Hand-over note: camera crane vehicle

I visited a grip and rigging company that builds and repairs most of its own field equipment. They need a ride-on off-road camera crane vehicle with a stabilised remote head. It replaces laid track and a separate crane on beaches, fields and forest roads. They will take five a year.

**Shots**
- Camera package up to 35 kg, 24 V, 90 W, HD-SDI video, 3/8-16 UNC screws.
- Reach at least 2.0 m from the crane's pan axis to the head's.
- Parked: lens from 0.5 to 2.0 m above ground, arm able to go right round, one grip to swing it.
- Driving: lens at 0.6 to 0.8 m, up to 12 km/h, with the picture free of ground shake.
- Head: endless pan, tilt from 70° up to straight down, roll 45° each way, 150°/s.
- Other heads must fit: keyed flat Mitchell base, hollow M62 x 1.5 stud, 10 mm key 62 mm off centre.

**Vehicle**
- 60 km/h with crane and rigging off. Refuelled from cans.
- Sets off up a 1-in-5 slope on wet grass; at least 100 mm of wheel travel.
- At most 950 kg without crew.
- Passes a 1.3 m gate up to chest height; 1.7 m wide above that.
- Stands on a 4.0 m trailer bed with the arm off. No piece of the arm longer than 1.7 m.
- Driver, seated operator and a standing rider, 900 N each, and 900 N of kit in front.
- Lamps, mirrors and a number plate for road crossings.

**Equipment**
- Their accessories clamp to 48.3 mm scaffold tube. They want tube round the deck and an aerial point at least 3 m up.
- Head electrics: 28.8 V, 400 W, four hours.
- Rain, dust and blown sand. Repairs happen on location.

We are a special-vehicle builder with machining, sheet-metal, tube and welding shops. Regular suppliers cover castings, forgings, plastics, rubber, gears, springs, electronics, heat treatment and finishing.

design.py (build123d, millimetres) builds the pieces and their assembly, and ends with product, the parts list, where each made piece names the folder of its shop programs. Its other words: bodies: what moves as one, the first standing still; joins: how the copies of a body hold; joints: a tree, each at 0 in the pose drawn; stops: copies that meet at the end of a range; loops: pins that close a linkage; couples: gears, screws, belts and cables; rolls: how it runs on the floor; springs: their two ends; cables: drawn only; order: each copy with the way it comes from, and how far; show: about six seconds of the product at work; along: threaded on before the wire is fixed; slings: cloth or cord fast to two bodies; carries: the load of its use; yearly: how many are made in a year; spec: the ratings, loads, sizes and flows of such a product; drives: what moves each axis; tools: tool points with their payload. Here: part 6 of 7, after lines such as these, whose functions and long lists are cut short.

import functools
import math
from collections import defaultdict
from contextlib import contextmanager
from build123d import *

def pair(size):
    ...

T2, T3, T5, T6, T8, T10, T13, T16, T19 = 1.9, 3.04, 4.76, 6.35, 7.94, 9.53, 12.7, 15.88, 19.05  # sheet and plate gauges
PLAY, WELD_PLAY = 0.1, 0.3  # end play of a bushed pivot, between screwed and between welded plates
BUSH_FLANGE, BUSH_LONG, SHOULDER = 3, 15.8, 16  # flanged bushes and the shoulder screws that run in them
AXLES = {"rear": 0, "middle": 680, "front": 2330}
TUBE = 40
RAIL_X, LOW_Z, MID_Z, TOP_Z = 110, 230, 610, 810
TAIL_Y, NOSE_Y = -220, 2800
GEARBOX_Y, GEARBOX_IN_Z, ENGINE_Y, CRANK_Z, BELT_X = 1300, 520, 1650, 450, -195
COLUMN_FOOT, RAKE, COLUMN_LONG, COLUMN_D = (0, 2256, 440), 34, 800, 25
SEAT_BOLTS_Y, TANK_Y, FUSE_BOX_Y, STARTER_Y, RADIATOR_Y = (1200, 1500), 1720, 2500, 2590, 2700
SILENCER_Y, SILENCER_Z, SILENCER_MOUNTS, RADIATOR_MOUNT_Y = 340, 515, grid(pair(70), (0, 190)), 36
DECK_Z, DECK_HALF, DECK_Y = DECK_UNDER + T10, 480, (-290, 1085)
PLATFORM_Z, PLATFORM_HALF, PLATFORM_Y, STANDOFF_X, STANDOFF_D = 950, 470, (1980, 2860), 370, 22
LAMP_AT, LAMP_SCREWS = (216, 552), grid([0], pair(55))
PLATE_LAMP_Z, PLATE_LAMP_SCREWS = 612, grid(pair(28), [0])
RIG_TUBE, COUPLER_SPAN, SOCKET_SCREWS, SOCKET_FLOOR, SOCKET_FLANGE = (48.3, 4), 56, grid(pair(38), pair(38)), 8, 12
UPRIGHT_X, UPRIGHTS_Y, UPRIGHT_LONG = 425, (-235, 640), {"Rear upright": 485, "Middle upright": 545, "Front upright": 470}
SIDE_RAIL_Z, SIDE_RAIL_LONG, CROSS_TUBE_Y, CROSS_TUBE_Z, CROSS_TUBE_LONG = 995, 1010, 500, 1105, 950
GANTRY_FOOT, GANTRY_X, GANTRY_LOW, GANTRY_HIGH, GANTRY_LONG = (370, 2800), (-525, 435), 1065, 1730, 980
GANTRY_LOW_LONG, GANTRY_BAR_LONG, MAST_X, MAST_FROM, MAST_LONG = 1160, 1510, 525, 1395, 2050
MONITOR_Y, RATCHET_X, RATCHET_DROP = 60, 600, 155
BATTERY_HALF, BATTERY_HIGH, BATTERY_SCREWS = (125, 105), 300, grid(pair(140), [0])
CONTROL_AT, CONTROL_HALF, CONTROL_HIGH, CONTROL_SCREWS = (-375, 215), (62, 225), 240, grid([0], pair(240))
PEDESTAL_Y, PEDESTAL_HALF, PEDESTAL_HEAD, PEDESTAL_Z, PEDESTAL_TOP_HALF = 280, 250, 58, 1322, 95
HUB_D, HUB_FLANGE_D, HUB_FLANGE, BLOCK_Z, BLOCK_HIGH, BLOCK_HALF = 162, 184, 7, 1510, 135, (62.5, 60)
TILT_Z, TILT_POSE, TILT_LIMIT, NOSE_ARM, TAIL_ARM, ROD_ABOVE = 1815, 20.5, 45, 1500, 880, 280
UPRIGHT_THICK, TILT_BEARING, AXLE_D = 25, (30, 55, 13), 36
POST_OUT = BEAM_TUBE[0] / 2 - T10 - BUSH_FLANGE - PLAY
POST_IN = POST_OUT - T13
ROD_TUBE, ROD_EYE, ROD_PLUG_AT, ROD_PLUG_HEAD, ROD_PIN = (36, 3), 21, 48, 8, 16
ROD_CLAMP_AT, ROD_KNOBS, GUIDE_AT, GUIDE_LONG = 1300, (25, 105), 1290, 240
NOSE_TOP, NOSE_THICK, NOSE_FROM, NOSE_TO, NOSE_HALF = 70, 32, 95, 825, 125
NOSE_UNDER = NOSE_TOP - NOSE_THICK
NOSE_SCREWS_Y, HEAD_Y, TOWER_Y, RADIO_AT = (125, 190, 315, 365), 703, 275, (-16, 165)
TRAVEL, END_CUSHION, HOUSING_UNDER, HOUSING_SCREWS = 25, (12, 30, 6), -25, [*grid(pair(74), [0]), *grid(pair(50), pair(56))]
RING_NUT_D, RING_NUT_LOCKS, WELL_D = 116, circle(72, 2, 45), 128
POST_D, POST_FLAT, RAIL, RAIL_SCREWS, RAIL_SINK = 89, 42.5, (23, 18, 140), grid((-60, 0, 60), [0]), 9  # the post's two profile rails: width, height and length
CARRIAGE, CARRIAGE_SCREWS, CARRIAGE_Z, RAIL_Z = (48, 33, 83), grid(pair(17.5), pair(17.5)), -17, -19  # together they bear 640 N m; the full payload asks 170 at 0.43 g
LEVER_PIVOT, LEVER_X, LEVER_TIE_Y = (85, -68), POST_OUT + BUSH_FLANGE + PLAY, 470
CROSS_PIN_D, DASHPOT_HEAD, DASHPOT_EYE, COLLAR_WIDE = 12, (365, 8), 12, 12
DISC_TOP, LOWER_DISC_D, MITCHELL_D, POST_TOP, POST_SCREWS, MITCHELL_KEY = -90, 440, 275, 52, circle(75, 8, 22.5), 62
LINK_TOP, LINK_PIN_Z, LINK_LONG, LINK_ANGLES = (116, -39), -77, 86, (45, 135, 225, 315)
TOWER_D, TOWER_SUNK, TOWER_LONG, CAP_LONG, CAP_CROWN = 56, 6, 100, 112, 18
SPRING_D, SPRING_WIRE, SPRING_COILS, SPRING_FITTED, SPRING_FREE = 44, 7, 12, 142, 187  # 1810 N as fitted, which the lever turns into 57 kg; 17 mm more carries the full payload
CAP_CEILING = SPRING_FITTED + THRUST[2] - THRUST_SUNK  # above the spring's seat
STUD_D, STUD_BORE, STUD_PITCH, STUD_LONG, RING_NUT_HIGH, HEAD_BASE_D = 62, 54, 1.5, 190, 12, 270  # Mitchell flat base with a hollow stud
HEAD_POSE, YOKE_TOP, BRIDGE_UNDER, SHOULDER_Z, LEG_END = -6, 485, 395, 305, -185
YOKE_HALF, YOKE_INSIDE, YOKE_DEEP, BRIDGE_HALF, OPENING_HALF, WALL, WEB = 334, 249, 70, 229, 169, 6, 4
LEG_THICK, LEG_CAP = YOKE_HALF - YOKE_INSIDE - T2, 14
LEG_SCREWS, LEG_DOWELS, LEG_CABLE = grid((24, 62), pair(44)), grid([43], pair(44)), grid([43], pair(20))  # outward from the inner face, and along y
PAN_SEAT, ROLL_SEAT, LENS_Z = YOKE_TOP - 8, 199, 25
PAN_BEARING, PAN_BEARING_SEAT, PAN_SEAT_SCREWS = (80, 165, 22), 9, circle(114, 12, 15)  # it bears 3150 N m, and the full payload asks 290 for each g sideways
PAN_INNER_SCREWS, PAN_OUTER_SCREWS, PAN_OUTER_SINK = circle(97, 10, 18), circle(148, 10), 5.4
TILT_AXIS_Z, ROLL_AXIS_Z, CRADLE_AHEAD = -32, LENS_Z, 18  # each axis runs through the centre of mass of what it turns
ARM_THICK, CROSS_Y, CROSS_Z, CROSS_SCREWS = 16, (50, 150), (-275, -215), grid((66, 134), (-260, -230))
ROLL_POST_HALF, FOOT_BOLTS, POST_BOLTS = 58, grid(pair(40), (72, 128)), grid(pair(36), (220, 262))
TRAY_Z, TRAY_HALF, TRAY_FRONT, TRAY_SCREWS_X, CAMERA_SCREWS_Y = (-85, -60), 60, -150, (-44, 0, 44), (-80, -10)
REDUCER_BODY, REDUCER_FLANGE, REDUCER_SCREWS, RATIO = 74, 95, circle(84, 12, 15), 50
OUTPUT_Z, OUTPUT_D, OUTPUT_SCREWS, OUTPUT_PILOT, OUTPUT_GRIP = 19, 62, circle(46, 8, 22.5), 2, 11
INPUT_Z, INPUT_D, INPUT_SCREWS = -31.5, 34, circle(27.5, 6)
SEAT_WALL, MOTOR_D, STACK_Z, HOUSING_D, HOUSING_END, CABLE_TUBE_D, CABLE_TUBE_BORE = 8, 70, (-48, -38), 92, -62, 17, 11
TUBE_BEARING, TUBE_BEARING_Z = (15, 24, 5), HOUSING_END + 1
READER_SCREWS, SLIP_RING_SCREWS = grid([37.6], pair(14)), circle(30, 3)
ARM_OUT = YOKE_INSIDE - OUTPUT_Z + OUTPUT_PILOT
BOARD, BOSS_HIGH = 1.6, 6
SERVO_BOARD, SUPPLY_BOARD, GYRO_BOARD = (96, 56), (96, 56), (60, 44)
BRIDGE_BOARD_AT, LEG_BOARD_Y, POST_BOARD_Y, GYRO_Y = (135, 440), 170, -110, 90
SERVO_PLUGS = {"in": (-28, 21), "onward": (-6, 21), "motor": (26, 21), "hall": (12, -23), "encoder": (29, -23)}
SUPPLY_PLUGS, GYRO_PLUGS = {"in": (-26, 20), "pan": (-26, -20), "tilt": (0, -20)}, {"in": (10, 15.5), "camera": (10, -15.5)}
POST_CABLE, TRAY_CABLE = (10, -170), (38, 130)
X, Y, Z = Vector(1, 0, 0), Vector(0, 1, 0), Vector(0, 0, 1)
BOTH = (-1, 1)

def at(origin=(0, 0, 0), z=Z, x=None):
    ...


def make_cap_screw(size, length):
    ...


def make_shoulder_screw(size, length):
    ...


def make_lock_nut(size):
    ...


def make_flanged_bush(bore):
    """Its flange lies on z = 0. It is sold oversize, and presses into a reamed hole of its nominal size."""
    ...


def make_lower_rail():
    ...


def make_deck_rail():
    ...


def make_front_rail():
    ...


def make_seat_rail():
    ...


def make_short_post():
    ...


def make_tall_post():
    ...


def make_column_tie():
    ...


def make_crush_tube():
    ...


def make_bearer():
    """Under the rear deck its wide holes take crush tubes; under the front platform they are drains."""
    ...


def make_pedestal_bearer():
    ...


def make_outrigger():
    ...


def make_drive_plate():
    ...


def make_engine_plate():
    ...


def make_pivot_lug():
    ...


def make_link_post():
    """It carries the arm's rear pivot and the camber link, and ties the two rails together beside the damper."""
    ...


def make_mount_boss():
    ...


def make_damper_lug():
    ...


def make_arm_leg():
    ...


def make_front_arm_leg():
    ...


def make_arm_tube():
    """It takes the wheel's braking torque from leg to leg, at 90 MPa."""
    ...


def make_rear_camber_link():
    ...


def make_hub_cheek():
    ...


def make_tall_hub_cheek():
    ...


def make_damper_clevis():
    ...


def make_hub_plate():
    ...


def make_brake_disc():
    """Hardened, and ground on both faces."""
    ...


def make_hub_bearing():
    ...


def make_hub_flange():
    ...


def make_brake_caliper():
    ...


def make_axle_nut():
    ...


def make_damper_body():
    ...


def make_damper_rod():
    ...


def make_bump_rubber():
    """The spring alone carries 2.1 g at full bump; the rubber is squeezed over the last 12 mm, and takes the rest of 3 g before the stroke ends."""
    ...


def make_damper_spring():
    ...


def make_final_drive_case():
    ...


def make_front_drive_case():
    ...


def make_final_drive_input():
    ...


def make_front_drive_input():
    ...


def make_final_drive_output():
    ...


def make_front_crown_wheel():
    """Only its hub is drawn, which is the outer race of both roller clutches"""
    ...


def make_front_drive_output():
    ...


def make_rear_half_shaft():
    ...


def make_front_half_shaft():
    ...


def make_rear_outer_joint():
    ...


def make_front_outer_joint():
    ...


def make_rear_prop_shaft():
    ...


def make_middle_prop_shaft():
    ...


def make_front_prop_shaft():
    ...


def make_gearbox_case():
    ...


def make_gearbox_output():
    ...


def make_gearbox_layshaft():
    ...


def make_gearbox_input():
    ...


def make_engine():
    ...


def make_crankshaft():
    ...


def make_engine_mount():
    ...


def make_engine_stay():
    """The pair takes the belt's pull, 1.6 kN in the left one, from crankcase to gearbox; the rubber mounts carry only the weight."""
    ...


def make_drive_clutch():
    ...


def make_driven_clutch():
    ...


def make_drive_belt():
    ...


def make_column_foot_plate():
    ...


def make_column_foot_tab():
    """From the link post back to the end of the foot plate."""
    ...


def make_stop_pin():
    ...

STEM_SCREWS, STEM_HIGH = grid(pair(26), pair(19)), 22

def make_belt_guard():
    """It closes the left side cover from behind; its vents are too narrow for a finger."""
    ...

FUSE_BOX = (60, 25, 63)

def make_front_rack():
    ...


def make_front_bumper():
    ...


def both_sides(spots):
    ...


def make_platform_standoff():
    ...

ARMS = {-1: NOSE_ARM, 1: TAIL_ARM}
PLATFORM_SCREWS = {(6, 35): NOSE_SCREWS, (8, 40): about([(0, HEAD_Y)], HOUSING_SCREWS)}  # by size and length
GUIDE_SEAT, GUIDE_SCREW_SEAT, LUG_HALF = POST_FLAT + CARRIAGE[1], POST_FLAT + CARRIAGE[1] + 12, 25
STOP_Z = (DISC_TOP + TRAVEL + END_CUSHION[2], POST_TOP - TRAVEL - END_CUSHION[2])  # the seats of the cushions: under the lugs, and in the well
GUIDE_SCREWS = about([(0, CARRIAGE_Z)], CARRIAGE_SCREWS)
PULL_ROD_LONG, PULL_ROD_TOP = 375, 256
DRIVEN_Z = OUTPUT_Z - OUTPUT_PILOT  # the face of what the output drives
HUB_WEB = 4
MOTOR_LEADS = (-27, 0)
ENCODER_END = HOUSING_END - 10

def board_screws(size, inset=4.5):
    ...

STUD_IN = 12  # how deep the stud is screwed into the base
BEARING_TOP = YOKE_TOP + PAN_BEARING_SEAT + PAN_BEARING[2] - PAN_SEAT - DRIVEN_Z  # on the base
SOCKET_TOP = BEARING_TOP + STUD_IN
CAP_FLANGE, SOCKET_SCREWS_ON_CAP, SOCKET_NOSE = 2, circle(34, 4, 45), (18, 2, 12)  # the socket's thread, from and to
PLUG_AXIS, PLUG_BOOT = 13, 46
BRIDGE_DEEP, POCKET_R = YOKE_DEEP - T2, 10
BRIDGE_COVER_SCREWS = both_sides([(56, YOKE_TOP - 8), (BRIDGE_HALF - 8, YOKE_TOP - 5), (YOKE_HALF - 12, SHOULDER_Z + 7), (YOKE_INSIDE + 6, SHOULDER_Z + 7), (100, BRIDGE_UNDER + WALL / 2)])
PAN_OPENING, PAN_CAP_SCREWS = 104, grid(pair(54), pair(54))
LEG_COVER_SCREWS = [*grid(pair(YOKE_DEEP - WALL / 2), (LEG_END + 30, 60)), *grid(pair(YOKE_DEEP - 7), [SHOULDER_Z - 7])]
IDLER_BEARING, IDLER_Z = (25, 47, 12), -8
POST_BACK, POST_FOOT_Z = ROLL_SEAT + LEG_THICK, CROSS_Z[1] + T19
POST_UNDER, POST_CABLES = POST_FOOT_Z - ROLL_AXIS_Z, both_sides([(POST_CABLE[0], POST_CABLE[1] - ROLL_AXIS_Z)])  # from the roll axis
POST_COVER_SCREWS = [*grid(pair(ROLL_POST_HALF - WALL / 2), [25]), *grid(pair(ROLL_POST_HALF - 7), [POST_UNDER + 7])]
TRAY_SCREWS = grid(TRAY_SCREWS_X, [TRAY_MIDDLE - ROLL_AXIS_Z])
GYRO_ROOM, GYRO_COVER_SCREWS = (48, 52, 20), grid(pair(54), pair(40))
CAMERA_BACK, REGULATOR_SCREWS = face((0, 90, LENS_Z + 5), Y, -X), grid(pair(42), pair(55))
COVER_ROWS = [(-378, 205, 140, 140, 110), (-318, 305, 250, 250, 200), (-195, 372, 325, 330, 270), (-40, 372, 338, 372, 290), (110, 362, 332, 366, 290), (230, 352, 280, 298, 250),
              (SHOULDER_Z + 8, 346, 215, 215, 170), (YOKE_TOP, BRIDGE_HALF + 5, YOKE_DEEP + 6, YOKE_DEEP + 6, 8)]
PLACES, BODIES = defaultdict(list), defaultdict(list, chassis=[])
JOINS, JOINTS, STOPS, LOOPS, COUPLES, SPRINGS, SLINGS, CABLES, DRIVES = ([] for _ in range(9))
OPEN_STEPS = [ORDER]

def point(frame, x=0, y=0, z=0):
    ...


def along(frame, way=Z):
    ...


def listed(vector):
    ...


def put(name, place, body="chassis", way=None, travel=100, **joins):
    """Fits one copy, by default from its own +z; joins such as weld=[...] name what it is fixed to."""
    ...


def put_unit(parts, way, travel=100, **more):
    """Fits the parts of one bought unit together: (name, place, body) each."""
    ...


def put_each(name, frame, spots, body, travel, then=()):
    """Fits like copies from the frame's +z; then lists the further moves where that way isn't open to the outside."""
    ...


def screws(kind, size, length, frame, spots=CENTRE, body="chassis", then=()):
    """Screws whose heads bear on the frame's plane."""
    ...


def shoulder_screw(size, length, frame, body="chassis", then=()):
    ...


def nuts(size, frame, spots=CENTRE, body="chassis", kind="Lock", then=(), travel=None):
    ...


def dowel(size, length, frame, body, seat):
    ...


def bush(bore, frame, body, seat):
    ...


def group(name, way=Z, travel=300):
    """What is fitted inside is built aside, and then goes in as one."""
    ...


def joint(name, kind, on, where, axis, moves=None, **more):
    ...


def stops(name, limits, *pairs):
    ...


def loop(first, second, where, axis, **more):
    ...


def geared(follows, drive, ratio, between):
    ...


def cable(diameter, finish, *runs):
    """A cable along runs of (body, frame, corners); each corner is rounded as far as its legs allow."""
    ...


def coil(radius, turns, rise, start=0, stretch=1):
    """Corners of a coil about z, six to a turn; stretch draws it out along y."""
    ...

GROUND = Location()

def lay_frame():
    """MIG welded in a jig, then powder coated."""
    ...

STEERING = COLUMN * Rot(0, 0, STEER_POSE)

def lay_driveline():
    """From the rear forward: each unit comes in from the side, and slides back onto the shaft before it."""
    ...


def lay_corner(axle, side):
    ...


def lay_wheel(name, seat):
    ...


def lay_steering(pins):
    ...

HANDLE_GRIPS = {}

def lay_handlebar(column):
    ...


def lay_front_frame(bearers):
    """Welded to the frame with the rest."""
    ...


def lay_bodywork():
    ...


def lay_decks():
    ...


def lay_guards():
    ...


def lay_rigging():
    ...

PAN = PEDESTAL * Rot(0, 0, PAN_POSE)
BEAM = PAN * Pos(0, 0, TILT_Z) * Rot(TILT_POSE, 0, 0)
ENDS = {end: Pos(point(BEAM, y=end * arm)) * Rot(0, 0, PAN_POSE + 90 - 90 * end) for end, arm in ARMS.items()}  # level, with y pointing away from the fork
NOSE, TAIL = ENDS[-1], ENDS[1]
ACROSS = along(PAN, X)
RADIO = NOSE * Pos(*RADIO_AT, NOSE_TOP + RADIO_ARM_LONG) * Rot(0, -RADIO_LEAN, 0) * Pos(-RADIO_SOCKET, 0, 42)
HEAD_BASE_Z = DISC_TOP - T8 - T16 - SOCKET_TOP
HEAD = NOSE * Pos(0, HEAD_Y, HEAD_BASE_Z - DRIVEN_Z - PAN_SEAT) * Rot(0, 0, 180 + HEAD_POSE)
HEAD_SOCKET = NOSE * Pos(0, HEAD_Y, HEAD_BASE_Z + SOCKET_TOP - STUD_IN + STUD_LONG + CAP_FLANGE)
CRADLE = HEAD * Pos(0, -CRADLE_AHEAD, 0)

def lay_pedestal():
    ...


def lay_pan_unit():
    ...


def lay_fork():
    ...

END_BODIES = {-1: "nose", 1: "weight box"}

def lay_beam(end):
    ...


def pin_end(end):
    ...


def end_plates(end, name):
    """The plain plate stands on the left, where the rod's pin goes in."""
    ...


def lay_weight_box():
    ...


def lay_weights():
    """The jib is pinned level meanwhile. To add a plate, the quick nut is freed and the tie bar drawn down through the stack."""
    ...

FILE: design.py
def lay_dashpot():
    """It stands between the nose plates, and damps the lever at its tie."""
    pins = {"Dashpot pin": (DASHPOT_HEAD, POST_IN, T13, "nose"), "Lever tie": ((LEVER_TIE_Y, LEVER_PIVOT[1]), LEVER_X, T10, "isolator lever")}
    head, foot = (point(NOSE, 0, *centre) for centre, *_ in pins.values())
    strut = at(head, foot - head, ACROSS)
    with group("dashpot", -Z):
        put_unit([("Dashpot body", strut, "dashpot"), ("Dashpot rod", strut, "dashpot rod")], Z)
        for name, (centre, half, _, body) in pins.items():
            pin = put(name, NOSE * at((-half, *centre), X), body)
            for side in BOTH:
                put("Shaft collar", NOSE * at((side * (DASHPOT_EYE / 2 + PLAY), *centre), X * side), body, travel=half, clamp=pin)
    for centre, half, wall, body in pins.values():
        for side in BOTH:
            screws("Cap", 6, 25, NOSE * at((side * (half + wall), *centre), X * side), body=body)
    joint("dashpot", "hinge", "nose", head, ACROSS)
    joint("dashpot rod", "slide", "dashpot", head, along(strut))
    loop("isolator lever", "dashpot rod", foot, ACROSS)


def lay_nose():
    forward, axis = along(NOSE, Y), NOSE * Pos(0, HEAD_Y, 0)
    with group("nose", forward):
        platform = put("Nose platform", NOSE * Pos(0, 0, NOSE_UNDER), "nose")
        end_plates(-1, "Nose plate")
        with group("isolator housing", -Z):
            housing = put("Isolator housing", axis, "nose")
            for angle in LINK_ANGLES:
                put("Link lug", axis * Rot(0, 0, angle) * at((LINK_TOP[0], 0, LINK_TOP[1]), -Y), "nose", -Z, weld=housing)
            for side in BOTH:
                lower_cushion = put("End cushion", axis * at((0, side * (GUIDE_SEAT + 10), STOP_Z[0]), -Z, Y), "nose", glue=housing)
                upper_cushion = put("End cushion", axis * Pos(side * (RING_NUT_D / 2 - 5), 0, STOP_Z[1]), "nose", glue=housing)
        for (size, length), spots in PLATFORM_SCREWS.items():
            screws("Cap", size, length, NOSE * Pos(0, 0, NOSE_TOP - 9), spots, "nose")
        put("Spring tower", NOSE * Pos(0, TOWER_Y, NOSE_TOP - TOWER_SUNK), "nose", press=platform)
    pin_end(-1)

    with group("isolator carriage", -Z):
        disc = put("Lower disc", axis * Pos(0, 0, DISC_TOP - T8) * Rot(0, 0, 90), "isolator")
        for angle in LINK_ANGLES:
            put("Slotted lug", axis * Rot(0, 0, angle) * at((0, 0, LINK_PIN_Z), -Y), "isolator", Z, weld=disc)
        post = put("Isolator post", axis * Rot(0, 0, 90), "isolator")
        put("Mitchell plate", axis * Pos(0, 0, DISC_TOP - T8 - T16) * Rot(0, 0, 90), "isolator", -Z)
        screws("Sunk", 6, 35, axis * Rot(0, 0, 90) * at((0, 0, DISC_TOP - T8 - T16), -Z), POST_SCREWS, "isolator")
        for side in BOTH:
            dowel(10, 24, axis * at((side * (STUD_D / 2 + 1.5), 0, LEVER_PIVOT[1]), X * side), "isolator", post)
        for side in BOTH:
            flat = axis * at((0, side * POST_FLAT, RAIL_Z), Y * side, Z)
            _, carriage = put_unit([("Guide rail", flat, "isolator"), ("Guide carriage", flat * Pos(CARRIAGE_Z - RAIL_Z, 0, 0), "nose")], along(flat))
            screws("Cap", 6, 20, flat * Pos(0, 0, RAIL[1] - RAIL_SINK), RAIL_SCREWS[::2], "isolator")
            screws("Cap", 6, 20, flat * Pos(0, 0, RAIL[1] - RAIL_SINK), RAIL_SCREWS[1:2], "isolator")
            OPEN_STEPS[-1][-1]["aside"] = {carriage: listed(Z * 48)}  # it is run up onto its fitting sleeve for the middle screw
    for side in BOTH:
        screws("Cap", 6, 20, axis * at((0, side * GUIDE_SCREW_SEAT, 0), Y * side, -X * side), GUIDE_SCREWS, "nose", [forward * (15 * side), ACROSS * 400])
    # The head floats on the spring at 1.3 Hz. The preloaded guides take its tipping moment and the pan drive's torque without play, and with 25 N of friction at 0.2 g.
    joint("isolator", "slide", "nose", point(axis), Z, range=pair(TRAVEL), holds_by="load")
    stops("isolator", pair(TRAVEL), ("Ring nut-1", upper_cushion), (disc, lower_cushion))
    trunnion = NOSE * at((0, TOWER_Y, LEVER_PIVOT[1]), X)
    for side in BOTH:
        place = NOSE * at((side * LEVER_X, *LEVER_PIVOT), X * side, Y)
        with group(f"lever bar {side + 2}", [along(place) * 22, forward * -600, along(place) * 400]):
            bush(12, place * at(z=-Z), "isolator lever", put("Lever bar", place, "isolator lever"))
        shoulder_screw(12, SHOULDER, NOSE * at((side * (POST_OUT + SHOULDER), *LEVER_PIVOT), X * side), "nose")
        if side < 0:
            put("Trunnion", trunnion, "spring rod", travel=150)
    lay_dashpot()
    seat = NOSE * Pos(0, TOWER_Y, NOSE_TOP - TOWER_SUNK)
    put("Pull rod", NOSE * Pos(0, TOWER_Y, PULL_ROD_TOP), "spring rod", travel=PULL_ROD_LONG)
    put("Rod cap nut", NOSE * at((0, TOWER_Y, PULL_ROD_TOP - PULL_ROD_LONG + 18), -Z), "spring rod", travel=25)
    spring = put("Isolator spring", seat, "nose", travel=250)
    put("Thrust bearing", seat * Pos(0, 0, SPRING_FITTED), "spring rod")
    put("Spring cap", seat * Pos(0, 0, CAP_CEILING + CAP_CROWN - CAP_LONG), "spring rod", travel=200)
    put("Preload knob", seat * Pos(0, 0, CAP_CEILING + CAP_CROWN), "spring rod", travel=50)
    joint("isolator lever", "hinge", "nose", point(NOSE, 0, *LEVER_PIVOT), ACROSS)
    joint("spring rod", "slide", "nose", point(seat, z=80), Z)
    loop("isolator lever", "isolator", point(axis, z=LEVER_PIVOT[1]), ACROSS, type="slot", along=listed(forward))
    loop("isolator lever", "spring rod", point(trunnion), ACROSS, type="slot", along=listed(forward))
    SPRINGS.append({"copy": spring, "from": ["nose", listed(point(seat))], "to": ["spring rod", listed(point(seat, z=SPRING_FITTED))]})

    slope = math.degrees(math.asin((LINK_TOP[1] - LINK_PIN_Z) / LINK_LONG))
    for k, angle in enumerate(LINK_ANGLES, 1):
        name, side_on = f"torque link {k}", axis * Rot(0, 0, angle) * at(z=-Y)
        link = side_on * Pos(*LINK_TOP, T10 + 0.25) * Rot(0, 0, -slope)
        outward = along(side_on, X) * 300
        put("Torque link", link, name, [along(link) * 5, outward])
        shoulder_screw(8, 10, side_on * Pos(*LINK_TOP, T10 + 10), "nose", [outward])
        shoulder_screw(8, 10, link * at((LINK_LONG, 0, -10), -Z), name, [outward])
        joint(name, "hinge", "nose", point(link), along(link))
        loop("isolator", name, point(link, LINK_LONG, 0, -5), along(link), type="slot", along=listed(along(side_on, X)))

    put("Radio arm", NOSE * Pos(*RADIO_AT, NOSE_TOP), "nose", travel=30)
    put("Radio", RADIO, "nose", travel=40)


def lay_rods():
    """The two rods lie side by side on the fork's pin; their threaded eyes trim the nose and the box level."""
    raised = Pos(0, 0, ROD_ABOVE)
    across = lambda centre, x: at(point(centre) + ACROSS * x, ACROSS)
    for end, name in zip(BOTH, ("Nose rod", "Tail rod")):
        body, way = name.lower(), along(BEAM, Y) * end
        start = point(raised * BEAM) - ACROSS * (end * ROD_EYE / 2)
        with group(body):
            tube = put(name, at(start + way * (ROD_PLUG_AT + ROD_PLUG_HEAD), way, ACROSS), body)
            eyes = ((start, way), (start + way * ARMS[end], -way))
            for eye, inward in eyes:
                put("Rod plug", at(eye + inward * ROD_PLUG_AT, inward), body, -inward, 40, weld=tube)
            if end < 0:
                clamp = at(start + way * ROD_CLAMP_AT, way, -ACROSS)
                put("Rod clamp", clamp, body, travel=250)
                for z in ROD_KNOBS:
                    put("Star knob", clamp * at((0, -ROD_TUBE[0] / 2 - 20, z), -Y), body, travel=25)
            for eye, inward in eyes:
                with group(f"{body} eye {len(PLACES['Rod eye']) + 1}", -inward, 50):
                    put("Rod eye", at(eye, ACROSS, inward), body)
                    nuts(16, at(eye + inward * (ROD_PLUG_AT - 8), inward), body=body, kind="Thin")
        far = raised * ENDS[end]
        for name_, x in (("Long spacer", -POST_IN if end < 0 else PLAY), ("Short spacer", ROD_EYE + PLAY if end < 0 else -POST_IN)):
            put(name_, across(far, x), END_BODIES[end], Z)
        put("End pin", across(far, -POST_OUT) * at(z=-Z), END_BODIES[end], travel=100)
        nuts(12, across(far, POST_OUT), body=END_BODIES[end], kind="Thin")
        joint(body, "hinge", "jib pan", start, ACROSS)
        loop(body, END_BODIES[end], start + way * ARMS[end], ACROSS)
    for x in (-BLOCK_HALF[0], ROD_EYE + PLAY):
        put("Fork spacer", across(raised * BEAM, x), "jib pan", Z)
    put("Fork pin", across(raised * BEAM, -BLOCK_HALF[0] - UPRIGHT_THICK) * at(z=-Z), "jib pan", travel=200)
    put("Star knob", PAN * Pos(-BLOCK_HALF[0] - UPRIGHT_THICK / 2, 0, TILT_Z + ROD_ABOVE + (ROD_PIN - 0.05) / 2 + 20), "jib pan", travel=25)


def lay_drive(axis, seat, fixed, driven, turn=0):
    """Reducer and motor of one head axis: its housing belongs to fixed, and its output to driven."""
    rotor, out, stack = f"{axis} rotor", along(seat), seat * Pos(0, 0, STACK_Z[0])
    with group(f"{axis} reducer", out, 90):
        housing, output, shaft = put_unit([("Reducer housing", seat, fixed), ("Reducer output", seat * Rot(0, 0, turn), driven), ("Reducer input", seat, rotor)], out)
        hub = put("Rotor hub", seat, rotor, -out, 30)
        screws("Cap", 3, 8, seat * at((0, 0, INPUT_Z - HUB_WEB), -Z), INPUT_SCREWS, rotor)
        magnets = put("Motor rotor", stack, rotor, -out, 30, glue=hub)
    with group(f"{axis} motor", -out, 120):
        can = put("Motor housing", seat, fixed)
        stator, _ = put_unit([("Motor stator", stack, fixed), ("Motor windings", stack, fixed)], out, 60)
        JOINS.append([stator, can, "glue"])
    screws("Cap", 3, 25, seat * Pos(0, 0, 8), REDUCER_SCREWS, fixed)
    joint(rotor, "hinge", fixed, point(seat, z=STACK_Z[0]), out)
    geared(rotor, axis, -RATIO, [shaft, housing if fixed == axis else output])
    DRIVES.append({"joint": axis, "by": [stator, magnets], "rated": 25, "peak": 56, "speed": 180})
    return can


def lay_output(seat, fixed, driven, part):
    """The cable tube, in the group of the part that is driven."""
    return put("Cable tube", seat, driven, -along(seat), 30, press=part)


def close_drive(seat, fixed, driven, can, tube, turn=0):
    screws("Cap", 4, 16, seat * Pos(0, 0, OUTPUT_Z + OUTPUT_GRIP) * Rot(0, 0, turn), OUTPUT_SCREWS, driven)
    bearing = seat * Pos(0, 0, TUBE_BEARING_Z)
    outer, inner = put_unit([("Tube bearing outer ring", bearing, fixed), ("Tube bearing inner ring", bearing, driven)], -along(seat), 20)
    ring, _ = put_unit([("Encoder ring", seat * Pos(0, 0, ENCODER_END), driven), ("Encoder reader", seat * at((0, 0, HOUSING_END), -Z), fixed)], -along(seat), 40)
    JOINS.extend([[outer, can, "press"], [inner, tube, "press"], [ring, tube, "glue"]])  # removable retaining compound
    screws("Cap", 3, 12, seat * at((0, 0, ENCODER_END + 3.2), -Z), READER_SCREWS, fixed)


def lay_board(name, size, floor, body, spacers=False):
    if spacers:
        put_each("Board spacer", floor, board_screws(size), body, 80)
    put(name, floor * Pos(0, 0, BOSS_HIGH), body)
    screws("Cap", 3, 12 if spacers else 6, floor * Pos(0, 0, BOSS_HIGH + BOARD), board_screws(size), body)


def lay_cover(name, place, spots, body):
    put(name, place, body, travel=30)
    screws("Button", 3, 8, place * Pos(0, 0, T2), spots, body)


PAN_DRIVE, ROLL_DRIVE = HEAD * at((0, 0, PAN_SEAT), Z, Y), CRADLE * at((0, ROLL_SEAT, ROLL_AXIS_Z), -Y, -Z)
TILT_DRIVE, IDLER = HEAD * at((-YOKE_INSIDE, 0, TILT_AXIS_Z), X, -Z), HEAD * at((YOKE_INSIDE, 0, TILT_AXIS_Z), -X, Y)
LEGS = {side: HEAD * at((side * YOKE_INSIDE, 0, 0), X * side, Y * side) for side in BOTH}
VIDEO_PASSAGE, LOOM_PASSAGE = (HEAD * Pos(-YOKE_INSIDE - x, y, SHOULDER_Z) for x, y in LEG_CABLE)  # from the bridge into the left leg
ROLL_POST = CRADLE * at((0, ROLL_SEAT, ROLL_AXIS_Z), Y, -X)
BOARD_SEATS = {name: HEAD * at((side * BRIDGE_BOARD_AT[0], WEB / 2, BRIDGE_BOARD_AT[1]), Y) for side, name in zip(BOTH, ("pan", "supply"))} | {
    "tilt": LEGS[-1] * at((0, LEG_BOARD_Y, WEB), Z, Y), "roll": ROLL_POST * at((0, POST_BOARD_Y, SEAT_WALL), Z, Y), "gyro": CRADLE * at((0, GYRO_Y, TRAY_Z[0] + GYRO_ROOM[2]), -Z, Y)}

def lay_head():
    """Built on a bench from the pan housing to the camera tray, then drawn up against the Mitchell plate by its ring nut."""
    yoke, cradle, tray = "head pan", "head tilt", "head roll"
    base = NOSE * Pos(0, HEAD_Y, HEAD_BASE_Z) * Rot(0, 0, 90)
    with group("head", -Z, 200):
        bridge = put("Yoke bridge", HEAD, yoke)
        can = lay_drive(yoke, PAN_DRIVE, yoke, "isolator", -HEAD_POSE)
        on_bridge = HEAD * Pos(0, 0, YOKE_TOP)
        put("Pan bearing seat", on_bridge, yoke)
        screws("Sunk", 5, 20, on_bridge * Pos(0, 0, PAN_BEARING_SEAT - 1), PAN_SEAT_SCREWS, yoke)
        bearing = on_bridge * Pos(0, 0, PAN_BEARING_SEAT)
        put_unit([("Pan bearing outer ring", bearing, yoke), ("Pan bearing inner ring", base * Pos(0, 0, BEARING_TOP - PAN_BEARING[2]), "isolator")], Z)
        screws("Cap", 5, 25, bearing * Pos(0, 0, PAN_BEARING[2] - PAN_OUTER_SINK), PAN_OUTER_SCREWS, yoke)
        with group("head base", Z, 120):
            mount = put("Head base", base, "isolator")
            tube = lay_output(PAN_DRIVE, yoke, "isolator", mount)
            dowel(10, 24, base * Pos(MITCHELL_KEY, 0, SOCKET_TOP - 10), "isolator", mount)
        close_drive(PAN_DRIVE, yoke, "isolator", can, tube, -HEAD_POSE)
        screws("Sunk", 5, 25, base * Pos(0, 0, SOCKET_TOP), PAN_INNER_SCREWS, "isolator")
        floor = base * Pos(0, 0, OUTPUT_PILOT + OUTPUT_GRIP)
        put_unit([("Slip ring", floor, "isolator"), ("Slip ring rotor", floor, yoke)], Z)
        screws("Cap", 3, 8, floor * Pos(0, 0, 2.5), SLIP_RING_SCREWS, "isolator")
        stud = put("Head stud", base * Pos(0, 0, SOCKET_TOP - STUD_IN), "isolator")
        put("Stud cap", HEAD_SOCKET * Pos(0, 0, -CAP_FLANGE), "isolator", glue=stud)
        put("Head socket", HEAD_SOCKET, "isolator")
        screws("Button", 3, 8, HEAD_SOCKET * Pos(0, 0, SOCKET_NOSE[1]), SOCKET_SCREWS_ON_CAP, "isolator")
        lay_board("Servo board", SERVO_BOARD, BOARD_SEATS["pan"], yoke, True)
        lay_board("Supply board", SUPPLY_BOARD, BOARD_SEATS["supply"], yoke, True)
        for side, passage in zip(BOTH, (VIDEO_PASSAGE, LOOM_PASSAGE)):
            put("Grommet", passage * Pos(0, 0, LEG_CAP), yoke, [Z * 7, along(HEAD, Y) * (100 * side)], press=bridge)

        for side, leg in LEGS.items():
            with group(f"yoke leg {side + 2}", -Z):
                shell = put("Yoke leg", leg, yoke)
                for x, y in LEG_DOWELS:
                    dowel(6, 20, leg * at((0, SHOULDER_Z - 10, 0), Y, Z) * Pos(x, y), yoke, shell)
                if side < 0:
                    for passage in (VIDEO_PASSAGE, LOOM_PASSAGE):
                        put("Grommet", passage * at((0, 0, -LEG_CAP), -Z), yoke, travel=10, press=shell)
                    can = lay_drive(cradle, TILT_DRIVE, yoke, cradle)
                    with group("left cradle arm", along(TILT_DRIVE), 120):
                        tube = lay_output(TILT_DRIVE, yoke, cradle, put("Left cradle arm", HEAD * at((-ARM_OUT, 0, TILT_AXIS_Z), X, Y), cradle))
                    close_drive(TILT_DRIVE, yoke, cradle, can, tube)
                    lay_board("Servo board", SERVO_BOARD, BOARD_SEATS["tilt"], yoke)
                else:
                    housing = put("Idler housing", IDLER, yoke, travel=30)
                    screws("Cap", 3, 16, IDLER * at((0, 0, -SEAT_WALL), -Z), [(x, -y) for x, y in REDUCER_SCREWS[::2]], yoke)
                    seat = IDLER * Pos(0, 0, IDLER_Z)
                    outer, inner = put_unit([("Idler bearing outer ring", seat, yoke), ("Idler bearing inner ring", seat, cradle)], along(IDLER), 30)
                    JOINS.append([outer, housing, "press"])
                    put("Idler axle", IDLER, cradle, travel=30, press=inner)
                    put("Right cradle arm", HEAD * at((ARM_OUT, 0, TILT_AXIS_Z), -X, -Y), cradle, travel=30)
                    screws("Cap", 4, 16, IDLER * Pos(0, 0, OUTPUT_Z + OUTPUT_GRIP), OUTPUT_SCREWS[::2], cradle)
            screws("Cap", 6, 25, leg * at((0, SHOULDER_Z - LEG_CAP, 0), -Y, Z), LEG_SCREWS, yoke)

        with group("roll unit", along(HEAD, Y), 500):
            put("Cradle beam", CRADLE, cradle)
            put("Roll post foot", CRADLE * Pos(0, 0, CROSS_Z[1]), cradle)
            screws("Cap", 6, 30, CRADLE * Pos(0, 0, POST_FOOT_Z), FOOT_BOLTS, cradle)
            post = put("Roll post", ROLL_POST, cradle, Z)
            for x, y in POST_CABLES:
                put("Grommet", ROLL_POST * at((x, y, 0), -Z), cradle, travel=10, press=post)
            screws("Cap", 6, 30, CRADLE * at((0, 0, CROSS_Z[1]), -Z, -X), POST_BOLTS, cradle)
            can = lay_drive(tray, ROLL_DRIVE, cradle, tray)
            with group("camera tray", along(ROLL_DRIVE), 120):
                floor = put("Camera tray", CRADLE, tray)
                for x, y in both_sides([TRAY_CABLE]):
                    put("Grommet", CRADLE * Pos(x, y, TRAY_Z[1]), tray, travel=10, press=floor)
                plate = CRADLE * at((0, ROLL_SEAT - DRIVEN_Z, ROLL_AXIS_Z), -Y)
                tube = lay_output(ROLL_DRIVE, cradle, tray, put("Roll plate", plate, tray, -along(plate)))
                screws("Cap", 6, 30, plate * at(z=-Z, x=-X), TRAY_SCREWS, tray)
                lay_board("Gyro board", GYRO_BOARD, BOARD_SEATS["gyro"], tray)
                lay_cover("Gyro cover", CRADLE * at((0, GYRO_Y, TRAY_Z[0]), -Z), GYRO_COVER_SCREWS, tray)
            close_drive(ROLL_DRIVE, cradle, tray, can, tube)
            lay_board("Servo board", SERVO_BOARD, BOARD_SEATS["roll"], cradle)
            lay_cover("Roll cover", ROLL_POST * Pos(0, 0, LEG_THICK), POST_COVER_SCREWS, cradle)
        for side, leg in LEGS.items():
            screws("Cap", 6, 30, CRADLE * at((side * ARM_OUT, 0, 0), X * side, Y * side), [(side * y, z) for y, z in CROSS_SCREWS], cradle)
            lay_cover("Leg cover", leg * Pos(0, 0, LEG_THICK), LEG_COVER_SCREWS, yoke)
            lay_cover("Bridge cover", HEAD * at((0, side * BRIDGE_DEEP, 0), Y * side, -X * side), BRIDGE_COVER_SCREWS, yoke)
        lay_cover("Pan cover", HEAD * at((0, 0, BRIDGE_UNDER), -Z), PAN_CAP_SCREWS, yoke)
    put("Ring nut", NOSE * Pos(0, HEAD_Y, POST_TOP), "isolator", travel=50)
    screws("Set", 5, 10, NOSE * Pos(0, HEAD_Y, POST_TOP + 10), RING_NUT_LOCKS, "isolator", [Z * 50])

    put("Head plug", HEAD_SOCKET, "isolator", travel=30)
    with group("camera", -along(HEAD, Y), 500):
        _, lens = put_unit([("Camera", CRADLE, tray), ("Lens with matte box", CRADLE, tray)], Z)
        put("Camera regulator", CRADLE * Location(CAMERA_BACK), tray)
        screws("Cap", 4, 16, CRADLE * Location(CAMERA_BACK.offset(10)), REGULATOR_SCREWS, tray, [along(HEAD, Y) * 40])
    for y in CAMERA_SCREWS_Y:
        put("Camera screw", CRADLE * at((0, y, TRAY_Z[0] + 13), -Z), tray, travel=40)
    joint(yoke, "hinge", "isolator", point(PAN_DRIVE), Z)
    joint(cradle, "hinge", yoke, point(HEAD, z=TILT_AXIS_Z), -along(HEAD, X), range=[-165, 80])
    joint(tray, "hinge", cradle, point(ROLL_DRIVE), along(ROLL_DRIVE), range=[-50, 50])
    SLINGS.append([put("Rain cover", HEAD, yoke, "opened", glue=[bridge, lens]), yoke, tray])


SHEATH, VIDEO, RED, LOOM, COAX = "black rubber", "#4f8f35 plastic", "#b3261e plastic", 3.5, 2.5


def lay_vehicle_lines():
    """The 12 V loom, hoses and exhaust."""
    fixed = lambda *corners: ("chassis", GROUND, corners)
    post_y, post_z = STARTER_Y + 25, MID_Z + TUBE / 2 + 148
    box_back, box_top = FUSE_BOX_Y - FUSE_BOX[1], MID_Z + TUBE / 2 + FUSE_BOX[2]
    for side, diameter, finish in ((1, 9, RED), (-1, 5, SHEATH)):  # battery to fuse box
        cable(diameter, finish, fixed((side * 55, post_y, post_z), (side * 35, FUSE_BOX_Y, post_z + 8), (side * 35, FUSE_BOX_Y, box_top)))
    for side, finish, start, end in ((1, RED, [(48, box_back, 675), (48, 2410, 675)], [(110, 1540, 690), (80, 1540, 595)]),
                                     (-1, SHEATH, [(-55, post_y, post_z), (-55, 2500, post_z + 10)], [(-110, 1640, 690), (-90, 1640, 527)])):  # starter motor and engine earth
        cable(9, finish, fixed(*start, (side * 72, 2330, 720), (side * 72, 1790, 740), (side * 110, 1720, 720), *end))
    cable(5, SHEATH, fixed((12, box_back, 648), (12, 2430, 648), (12, 2430, 560), (40, 2540, 480), (40, RADIATOR_Y - 70, 480)))  # fan
    cable(6, SHEATH, fixed((-8, box_back, 678), (-8, 2420, 678), (-30, 2300, 800), (0, 2120, 800), (0, 1985, 905)), ("steering", STEERING, [(0, 30, COLUMN_LONG - 140), (0, 80, COLUMN_LONG - 70), (0, 80, COLUMN_LONG + STEM_HIGH - 67)]))  # pod
    for lane, end in ((0, [(-50, 1830, 725), (-50, 1790, 675), (-50, ENGINE_Y + 95, 675)]), (6, [(-85, 1790, 712), (-85, 1400, 712), (-85, GEARBOX_Y, 650), (-58, GEARBOX_Y, 630), (-58, GEARBOX_Y, GEARBOX_IN_Z + 85)])):  # ignition and gear shift
        cable(5, SHEATH, fixed((-42 - lane, box_back, 648), (-42 - lane, 2400, 648), (-42 - lane, 2280, 725), (-42 - lane, 1900, 725), *end))
    cable(5, SHEATH, ("steering", HANDLE_GRIPS[1], [(26, 12, 2), (26, 12, -60)]), ("steering", STEERING, [(90, 25, COLUMN_LONG - 110)]),
          fixed((32, 1960, 905), (36, 2050, 865), (38, 2030, 770), (36, 1880, 750), (12, 1750, 750), (12, 1750, CRANK_Z + 238)))  # throttle
    for side in BOTH:
        x = side * 72
        cable(5, SHEATH, fixed((side * 28, box_back, 678), (side * 28, 2400, 678), (x, 2280, 700), (x, 1930, 712), (x, 1850, 765), (x, 1260, 765), (x, 1140, 622), (side * 85, 1060, 622),
                               (side * 85, -110, 622), (side * 80, -140, 570), (side * LAMP_AT[0], -160, LAMP_AT[1]), (side * LAMP_AT[0], TAIL_Y - T5, LAMP_AT[1])))
        cable(20, SHEATH, fixed((side * 40, ENGINE_Y + 85, 600), (side * 45, 1850, 590), (side * 70, 1980, 515), (side * 70, 2570, 515), (side * 118, 2620, 525), (side * 118, RADIATOR_Y - 22, 525)))  # coolant
    cable(3, SHEATH, fixed((79, -110, 622), (40, -150, 600), (0, -170, PLATE_LAMP_Z), (0, TAIL_Y - T5, PLATE_LAMP_Z)))  # number plate lamp
    cable(8, SHEATH, fixed((30, 1800, TOP_Z + TUBE / 2), (30, 1800, 770), (0, 1750, 735), (0, 1750, CRANK_Z + 242)))  # fuel
    cable(32, "dark grey steel", fixed((0, ENGINE_Y - 130, CRANK_Z + 220), (0, 1200, CRANK_Z + 220), (0, 980, 515), (0, SILENCER_Y + 270, SILENCER_Z)))  # flexible exhaust in its heat sleeve


def lay_brake_hoses(seats):
    """The right lever works the front brakes, and the left one the four rear ones; the hoses branch at the rails."""
    under = MID_Z - TUBE / 2 - 12
    for side, tee in ((1, (55, 2040, 690)), (-1, (-55, 2000, 690))):
        grip = HANDLE_GRIPS[side]
        cable(6, SHEATH, ("steering", grip, [(50, 0, 2), (50, 0, -60)]), ("steering", STEERING, [(side * 110, 10, COLUMN_LONG - 110)]), ("chassis", GROUND, [(side * 50, 1960, 905), (side * 52, 2070, 865), (side * 55, 2070, 770), tee]))
        for name, seat in seats:
            axle, hand = name.split()
            if (axle == "front") == (side > 0):
                s, y = -1 if hand == "left" else 1, AXLES[axle] - 10
                along_frame = [tee, (tee[0], 1990, 660), (s * 50, 1990, 560), (s * 60, 2060, under - 35), (s * 70, y - 30, under - 30)] if axle == "front" else [
                    tee, (-60, 1860, 748), (-60, 1240, 748), (-72, 1120, 612), (-85, 1060, 612), (-85, y + 50, 612), (s * 78, y + 20, 608)]
                carrier = f"{name} {'knuckle' if axle == 'front' else 'upright'}"
                cable(6, SHEATH, ("chassis", GROUND, [*along_frame, (s * 100, y, under - 30), (s * 200, y, 500)]), (carrier, seat, [(0, 100, -70), (0, 125, -20), (0, 112, 22)]))


def lay_crane_cables():
    """Power with CAN, and video: from the control case in a slack loop up to the fork, wound along the rod, coiled at the nose, and into the head's plug."""
    x, y = CONTROL_AT
    socket_z, rod = DECK_Z + 150, Pos(0, 0, ROD_ABOVE) * BEAM * at((ROD_EYE / 2, -170, 0), -Y)
    cable(12, SHEATH, ("chassis", GROUND, [(-BATTERY_HALF[0] - 20, y + 25, socket_z), (-220, y + 25, socket_z - 15), (x + CONTROL_HALF[0] + 20, y + 25, socket_z)]))
    socket, hank = (x, y + CONTROL_HALF[1] + 20, socket_z), at((-UPRIGHT_X - 52, UPRIGHTS_Y[1] + 110, 925), -X, Y) * Rot(0, 0, 35)
    bight = [(-290, 590, 850), (-275, 420, 900), (-262, 340, 1150), (-255, 200, 1150), (-250, 190, 790), (-215, 390, 790), (-70, 425, 960), (-25, 450, 1200)]  # it gives 800 mm, and a turn of the jib takes 600
    up_fork = {SHEATH: [("chassis", GROUND, [socket, (x, 560, socket_z), *bight]), ("jib pan", PAN, [(-25, 150, 1490), (-92, 85, 1660), (-102, 60, 2060)])],
               VIDEO: [("chassis", GROUND, [(x - 30, y + CONTROL_HALF[1], socket_z), (x - 30, 530, socket_z), (-474, 570, 850)]), ("chassis", hank, coil(90, 7.7, 7.2, 180, 1.5)),
                       ("chassis", GROUND, [(-520, 600, 1130), (-440, 570, 1170), (-310, 640, 1174), (-245, 600, 1381), (-228, 560, 1680), (-150, 460, 1860)]), ("jib pan", PAN, [(-112, 70, 2000), (-110, 30, 2075)])]}
    for k, (finish, diameter) in enumerate(((SHEATH, 9), (VIDEO, 7))):
        lane = 12 * k
        cable(diameter, finish, *up_fork[finish], ("jib pan", PAN, [(-100 - lane, -60, 2150)]), ("nose rod", rod, coil(25, 2.5, 290, 120 + 30 * k)),
              ("nose", NOSE, [(75, -250 + 90 * k, 250), (85 + lane, -100, 120 - 40 * k), (122 + lane, 70 + 2 * lane, 130)]), ("nose", NOSE * at((8, 78 + 2.4 * lane, 255), -Y, X), coil(96 - 9 * k, 1.83, 2 * k - 10)),
              ("nose", NOSE, [(125 - lane, 150, 150 + lane), (58 - lane, 215, 76), (58 - lane, 400, 76), (4 - 0.7 * lane, 500, 76)]),
              ("isolator", HEAD_SOCKET, [(4 - 0.7 * lane, -PLUG_BOOT - 25, PLUG_AXIS - 2), (4 - 0.7 * lane, -PLUG_BOOT, PLUG_AXIS - 2)]))
    cable(6, SHEATH, ("nose", RADIO, [(42, 0, -30), (42, 0, -80)]), ("nose", NOSE, [(26, 165, 380), (52, 160, 250), (70, 170, 110), (70, 230, 75), (70, 420, 75), (12, 510, 82)]),
          ("isolator", HEAD_SOCKET, [(-1, -PLUG_BOOT - 25, PLUG_AXIS + 5), (-1, -PLUG_BOOT, PLUG_AXIS + 5)]))
    for y_ in (420, 880):  # tape holds both leads on the rod
        cable(8, SHEATH, ("nose rod", rod * Pos(0, 0, y_ - 170), coil(ROD_TUBE[0] / 2 + 4.5, 2, 8.5)))
    rail = Pos(UPRIGHT_X - COUPLER_SPAN, MONITOR_Y, SIDE_RAIL_Z)
    for k, finish in enumerate((SHEATH, "#5a1c18 plastic")):
        cable(5, finish, ("chassis", rail, [(20 * k, -80, 95), (20 * k, -90, 55), (45 + 10 * k, -170, 30), (45, -150, -120 - 30 * k), (-40, 30, -230 - 15 * k)]),
              ("chassis", GROUND, [(230, 100 + 8 * k, 745), (-200, 100 + 8 * k, 745), (-260, 140 + 10 * k, 770), (x + CONTROL_HALF[0], 140 + 10 * k, 790)]))


def plug(board, spot, height):
    """The last two corners of a lead that comes straight down onto a board's socket."""
    return BOARD_SEATS[board] * Pos(*spot, BOSS_HIGH + BOARD), [(0, 0, height), (0, 0, 0)]


def lay_head_wires():
    """PTFE looms and a video coax, which pass each axis through its cable tube. They are drawn in with their crimped contacts, which then latch into the plugs."""
    yoke, cradle, tray = "head pan", "head tilt", "head roll"
    into = lambda body, board, spot, height=35: (body, *plug(board, spot, height))
    out_of = lambda body, board, spot, height=35: (body, plug(board, spot, height)[0], [(0, 0, 0), (0, 0, height)])
    (post_x, post_z), beside = POST_CABLE, (LOOM + COAX) / 2 + 0.2
    windings, reader, behind = (*MOTOR_LEADS, STACK_Z[0] - 5), (49.6, 0, HOUSING_END - 5), ENCODER_END - 6.5
    for x, diameter, finish in ((4, 6, SHEATH), (-4, COAX, VIDEO)):  # from the socket down the stud to the slip ring
        cable(diameter, finish, ("isolator", HEAD_SOCKET, [(x, 0, -18)]), ("isolator", NOSE, [(x, HEAD_Y, HEAD_BASE_Z + OUTPUT_PILOT + OUTPUT_GRIP + 44)]))
    cable(LOOM, SHEATH, (yoke, PAN_DRIVE, [(0, 0, DRIVEN_Z + 5), (0, 0, behind), (14, -32, behind), (26, -60, -63)]), into(yoke, "supply", SUPPLY_PLUGS["in"]))
    cable(LOOM, SHEATH, out_of(yoke, "supply", SUPPLY_PLUGS["pan"], 48), into(yoke, "pan", SERVO_PLUGS["in"], 52))
    cable(LOOM, SHEATH, out_of(yoke, "supply", SUPPLY_PLUGS["tilt"], 54), (yoke, HEAD, [(-200, 62, 452)]), (yoke, LOOM_PASSAGE, [(0, 0, 37), (0, 0, 0), (0, 0, -40), (0, 0, -65)]), into(yoke, "tilt", SERVO_PLUGS["in"], 45))
    motor_ways = {"pan": [(-27, 0, -73.5), (-22, 40, -73), (10, 54, -66)], "tilt": [(-27, 0, -75), (-75, 0, -70)], "roll": [(-27, 0, -77), (0, -30, -77), (60, -30, -77)]}
    encoder_ways = {"pan": [(62, 0, -67), (62, 60, -60)], "tilt": [(75, 0, -67), (75, -55, -67), (-75, -55, -67)], "roll": [(64, 0, -67)]}
    for axis, seat, body in (("pan", PAN_DRIVE, yoke), ("tilt", TILT_DRIVE, yoke), ("roll", ROLL_DRIVE, cradle)):
        cable(3.2, "#d06a1c plastic", (body, seat, [windings, *motor_ways[axis]]), into(body, axis, SERVO_PLUGS["motor"], 32))
        cable(2, "grey plastic", (body, seat, [(x + 1.5, y + 1.5, z - 3 * (k > 0)) for k, (x, y, z) in enumerate([windings, *motor_ways[axis]])]), into(body, axis, SERVO_PLUGS["hall"], 30))
        cable(3, "grey plastic", (body, seat, [reader, *encoder_ways[axis]]), into(body, axis, SERVO_PLUGS["encoder"], 26))
    cable(LOOM, SHEATH, out_of(yoke, "tilt", SERVO_PLUGS["onward"], 60), (yoke, TILT_DRIVE, [(-26, 14, behind), (0, 0, behind), (0, 0, -50)]), (cradle, TILT_DRIVE, [(0, 0, 20), (0, 0, 48)]),
          (cradle, CRADLE, [(-210, 30, -120), (-210, 100, -212), (-90, 100, -212), (-50, 130, -185), (-post_x, 160, post_z), (-post_x, 255, post_z)]), into(cradle, "roll", SERVO_PLUGS["in"], 40))
    (x, y), under, (socket, edge) = TRAY_CABLE, TRAY_Z[0] + 9, (GYRO_Y + GYRO_PLUGS["in"][0], GYRO_BOARD[1] / 2)
    cable(LOOM, SHEATH, out_of(cradle, "roll", SERVO_PLUGS["onward"], 58), (cradle, ROLL_DRIVE, [(24, 16, behind), (0, 0, behind), (0, 0, -50)]),
          (tray, CRADLE, [(0, 153, ROLL_AXIS_Z), (14, 153, -34), (x, y, -46), (x, y, under), (x, socket, under), (edge, socket, under)]))
    cable(LOOM, SHEATH, (tray, CRADLE, [(-edge, socket, under), (-x, socket, under), (-x, y, under), (-x, y, TRAY_Z[1] + 25)]))  # to the regulator
    cable(5, SHEATH, (tray, CRADLE, [(52, 115, 70), (92, 115, 70), (92, 55, 70), (68, 55, 70)]))  # 24 V to the camera
    cable(COAX, VIDEO, (tray, CRADLE, [(68, 55, ROLL_AXIS_Z), (88, 55, ROLL_AXIS_Z), (88, 153, ROLL_AXIS_Z), (beside + 20, 153, ROLL_AXIS_Z), (beside, 153, ROLL_AXIS_Z)]),
          (cradle, ROLL_DRIVE, [(0, beside, -58), (0, beside, behind), (-10, 44, behind), (60, 46, behind), (150, 46, behind)]),
          (cradle, CRADLE, [(post_x, 262, post_z), (post_x, 150, post_z), (-45, 118, -185), (-90, 92, -212), (-204, 92, -212), (-204, 20, -120)]), (cradle, TILT_DRIVE, [(0, -beside, 48), (0, -beside, 20)]),
          (yoke, TILT_DRIVE, [(0, -beside, -62), (0, -beside, behind), (-30, -36, behind), (-250, -45, behind)]), (yoke, VIDEO_PASSAGE, [(0, 0, -45), (0, 0, 37)]),
          (yoke, HEAD, [(-200, -40, 440), (-70, -40, 412)]), (yoke, PAN_DRIVE, [(-20, 20, behind + 3), (0, beside, behind + 3), (0, beside, -64), (0, beside, DRIVEN_Z + 5)]))
    seam = [(x + 12, 0, z - 12 * (k < 2)) for k, (z, x, *_) in enumerate(COVER_ROWS[:-1])]
    cable(6, SHEATH, (yoke, HEAD, [*[(-x, y, z) for x, y, z in reversed(seam)], *seam]))  # the rain cover's zip


def lay_straps():
    fixed = lambda *corners: ("chassis", GROUND, corners)
    gantry = Pos(GANTRY_X[0], GANTRY_FOOT[1] + 2 * COUPLER_SPAN, GANTRY_HIGH - 70)
    cable(10, "#27588f plastic", ("chassis", gantry, coil(31, 1.5, 14, 0)), fixed((-545, 2820, 1590), (-430, 2400, 1126), (-392, 2090, PLATFORM_Z + 6)))
    for side, finish in zip(BOTH, (SHEATH, "#8d9aa6 plastic")):  # they stay the pedestal's top
        cable(16 if side < 0 else 6, finish, fixed((side * 92, PEDESTAL_Y + 80, PEDESTAL_Z + T13 + 8), (side * 150, PEDESTAL_Y + 150, 1300), (side * 280, 640, 1160), (side * 290, 690, CROSS_TUBE_Z + 32)))
    for y, tail in ((MONITOR_Y - 45, 95), (MONITOR_Y + 70, 30)):  # they tie the monitor on
        strap = at((UPRIGHT_X - COUPLER_SPAN, y, SIDE_RAIL_Z), Y, X)
        cable(12, RED, ("chassis", strap, [(-30, -88, -20), (-42, -40, -16), (-38, 25, -12), (0, 45, -6), (40, 22, 0), (36, -40, 4), (30, -88, 8)]))
        cable(12, RED, ("chassis", strap, [(0, 40, -6), (5, 40 + tail / 2, -20), (25, 40 + tail, -45)]))
    hanger = Pos(RATCHET_X, GANTRY_FOOT[1] + 3 * COUPLER_SPAN, GANTRY_HIGH)
    put("Strap ratchet", hanger, way=X, travel=200, rests="Gantry bar-1")
    cable(10, "#27588f plastic", ("chassis", hanger, [(0, 0, -RATCHET_DROP), (0, 0, -RATCHET_DROP - 60)]), fixed((GANTRY_LOW_LONG / 2 - 20, GANTRY_FOOT[1] + COUPLER_SPAN, GANTRY_LOW + 29)))


STOP_PINS, FRONT_BEARERS = lay_frame()
lay_front_frame(FRONT_BEARERS)
lay_driveline()
HUB_SEATS = [lay_corner(axle, side) for axle in AXLES for side in BOTH]
STEERING_COLUMN = lay_steering(STOP_PINS)
lay_bodywork()
lay_decks()
lay_handlebar(STEERING_COLUMN)
lay_pedestal()
TYRES = [lay_wheel(*hub) for hub in HUB_SEATS]
lay_guards()
lay_rigging()
lay_pan_unit()
lay_fork()
lay_beam(-1)
lay_beam(1)
lay_weight_box()
lay_nose()
lay_rods()
lay_head()
lay_weights()
lay_vehicle_lines()
lay_brake_hoses(HUB_SEATS)
lay_crane_cables()
lay_head_wires()
lay_straps()


def steered(angle):
    """The handlebar turned on level ground."""
    return {"steering": angle, "front left arm": 0, "front right arm": 0}


if __name__ == "__main__":
    assembly = Compound(children=[
        *[place * make_engine_plate() for place in PLACES["Engine plate"]],  # Engine plate
        *[place * make_lower_rail() for place in PLACES["Lower rail"]],  # Lower rail
        *[place * make_drive_plate() for place in PLACES["Drive plate"]],  # Drive plate
        *[place * make_pivot_lug() for place in PLACES["Pivot lug"]],  # Pivot lug
        *[place * make_link_post() for place in PLACES["Link post"]],  # Link post
        *[place * make_column_foot_tab() for place in PLACES["Column foot tab"]],  # Column foot tab
        *[place * make_short_post() for place in PLACES["Short post"]],  # Short post
        *[place * make_tall_post() for place in PLACES["Tall post"]],  # Tall post
        *[place * make_deck_rail() for place in PLACES["Deck rail"]],  # Deck rail
        *[place * make_front_rail() for place in PLACES["Front rail"]],  # Front rail
        *[place * make_seat_rail() for place in PLACES["Seat rail"]],  # Seat rail
        *[place * make_outrigger() for place in PLACES["Outrigger"]],  # Outrigger
        *[place * make_damper_lug() for place in PLACES["Damper lug"]],  # Damper lug
        *[place * make_mount_boss() for place in PLACES["Mount boss"]],  # Mount boss
        *[place * make_column_foot_plate() for place in PLACES["Column foot plate"]],  # Column foot plate
        *[place * make_column_tie() for place in PLACES["Column tie"]],  # Column tie
        *[place * make_crush_tube() for place in PLACES["Crush tube"]],  # Crush tube
        *[place * make_stop_pin() for place in PLACES["Stop pin"]],  # Stop pin
        *[place * make_bearer() for place in PLACES["Bearer"]],  # Bearer
        *[place * make_pedestal_bearer() for place in PLACES["Pedestal bearer"]],  # Pedestal bearer
        *[place * make_platform_standoff() for place in PLACES["Platform standoff"]],  # Platform standoff
        *[place * make_front_rack() for place in PLACES["Front rack"]],  # Front rack
        *[place * make_front_bumper() for place in PLACES["Front bumper"]],  # Front bumper
        *[place * make_final_drive_case() for place in PLACES["Final drive case"]],  # Final drive case
        *[place * make_final_drive_input() for place in PLACES["Final drive input"]],  # Final drive input
        *[place * make_final_drive_output() for place in PLACES["Final drive output"]],  # Final drive output
        *[place * make_rear_half_shaft() for place in PLACES["Rear half shaft"]],  # Rear half shaft
        *[place * make_rear_outer_joint() for place in PLACES["Rear outer joint"]],  # Rear outer joint
        *[place * make_cap_screw(10, 20) for place in PLACES["Cap screw M10x20"]],  # Cap screw M10x20
        *[place * make_rear_prop_shaft() for place in PLACES["Rear prop shaft"]],  # Rear prop shaft
        *[place * make_middle_prop_shaft() for place in PLACES["Middle prop shaft"]],  # Middle prop shaft
        *[place * make_gearbox_case() for place in PLACES["Gearbox case"]],  # Gearbox case
        *[place * make_gearbox_output() for place in PLACES["Gearbox output"]],  # Gearbox output
        *[place * make_gearbox_layshaft() for place in PLACES["Gearbox layshaft"]],  # Gearbox layshaft
        *[place * make_gearbox_input() for place in PLACES["Gearbox input"]],  # Gearbox input
        *[place * make_front_prop_shaft() for place in PLACES["Front prop shaft"]],  # Front prop shaft
        *[place * make_front_drive_case() for place in PLACES["Front drive case"]],  # Front drive case
        *[place * make_front_drive_input() for place in PLACES["Front drive input"]],  # Front drive input
        *[place * make_front_crown_wheel() for place in PLACES["Front crown wheel"]],  # Front crown wheel
        *[place * make_front_drive_output() for place in PLACES["Front drive output"]],  # Front drive output
        *[place * make_front_half_shaft() for place in PLACES["Front half shaft"]],  # Front half shaft
        *[place * make_front_outer_joint() for place in PLACES["Front outer joint"]],  # Front outer joint
        *[place * make_engine() for place in PLACES["Engine"]],  # Engine
        *[place * make_crankshaft() for place in PLACES["Crankshaft"]],  # Crankshaft
        *[place * make_engine_mount() for place in PLACES["Engine mount"]],  # Engine mount
        *[place * make_cap_screw(8, 16) for place in PLACES["Cap screw M8x16"]],  # Cap screw M8x16
        *[place * make_engine_stay() for place in PLACES["Engine stay"]],  # Engine stay
        *[place * make_cap_screw(10, 25) for place in PLACES["Cap screw M10x25"]],  # Cap screw M10x25
        *[place * make_belt_guard() for place in PLACES["Belt guard"]],  # Belt guard
        *[place * make_drive_clutch() for place in PLACES["Drive clutch"]],  # Drive clutch
        *[place * make_driven_clutch() for place in PLACES["Driven clutch"]],  # Driven clutch
        *[place * make_drive_belt() for place in PLACES["Drive belt"]],  # Drive belt
        *[place * make_arm_tube() for place in PLACES["Arm tube"]],  # Arm tube
        *[place * make_arm_leg() for place in PLACES["Arm leg"]],  # Arm leg
        *[place * make_damper_clevis() for place in PLACES["Damper clevis"]],  # Damper clevis
        *[place * make_flanged_bush(12) for place in PLACES["Flanged bush 12"]],  # Flanged bush 12
        *[place * make_flanged_bush(16) for place in PLACES["Flanged bush 16"]],  # Flanged bush 16
        *[place * make_lock_nut(10) for place in PLACES["Lock nut M10"]],  # Lock nut M10
        *[place * make_shoulder_screw(12, 40) for place in PLACES["Shoulder screw 12x40"]],  # Shoulder screw 12x40

        *[place * make_shoulder_screw(12, 35) for place in PLACES["Shoulder screw 12x35"]],  # Shoulder screw 12x35
        *[place * make_hub_plate() for place in PLACES["Hub plate"]],  # Hub plate
        *[place * make_tall_hub_cheek() for place in PLACES["Tall hub cheek"]],  # Tall hub cheek
        *[place * make_hub_cheek() for place in PLACES["Hub cheek"]],  # Hub cheek
        *[place * make_hub_bearing() for place in PLACES["Hub bearing"]],  # Hub bearing
        *[place * make_hub_flange() for place in PLACES["Hub flange"]],  # Hub flange
        *[place * make_shoulder_screw(16, 20) for place in PLACES["Shoulder screw 16x20"]],  # Shoulder screw 16x20
        *[place * make_rear_camber_link() for place in PLACES["Rear camber link"]],  # Rear camber link
        *[place * make_shoulder_screw(16, 16) for place in PLACES["Shoulder screw 16x16"]],  # Shoulder screw 16x16
        *[place * make_axle_nut() for place in PLACES["Axle nut"]],  # Axle nut
        *[place * make_damper_body() for place in PLACES["Damper body"]],  # Damper body
        *[place * make_damper_rod() for place in PLACES["Damper rod"]],  # Damper rod
        *[place * make_bump_rubber() for place in PLACES["Bump rubber"]],  # Bump rubber
        *[place * make_damper_spring() for place in PLACES["Damper spring"]],  # Damper spring
        *[place * make_shoulder_screw(12, 50) for place in PLACES["Shoulder screw 12x50"]],  # Shoulder screw 12x50
        *[place * make_brake_disc() for place in PLACES["Brake disc"]],  # Brake disc
        *[place * make_brake_caliper() for place in PLACES["Brake caliper"]],  # Brake caliper
        *[place * make_cap_screw(8, 25) for place in PLACES["Cap screw M8x25"]],  # Cap screw M8x25
        *[place * make_front_arm_leg() for place in PLACES["Front arm leg"]],  # Front arm leg
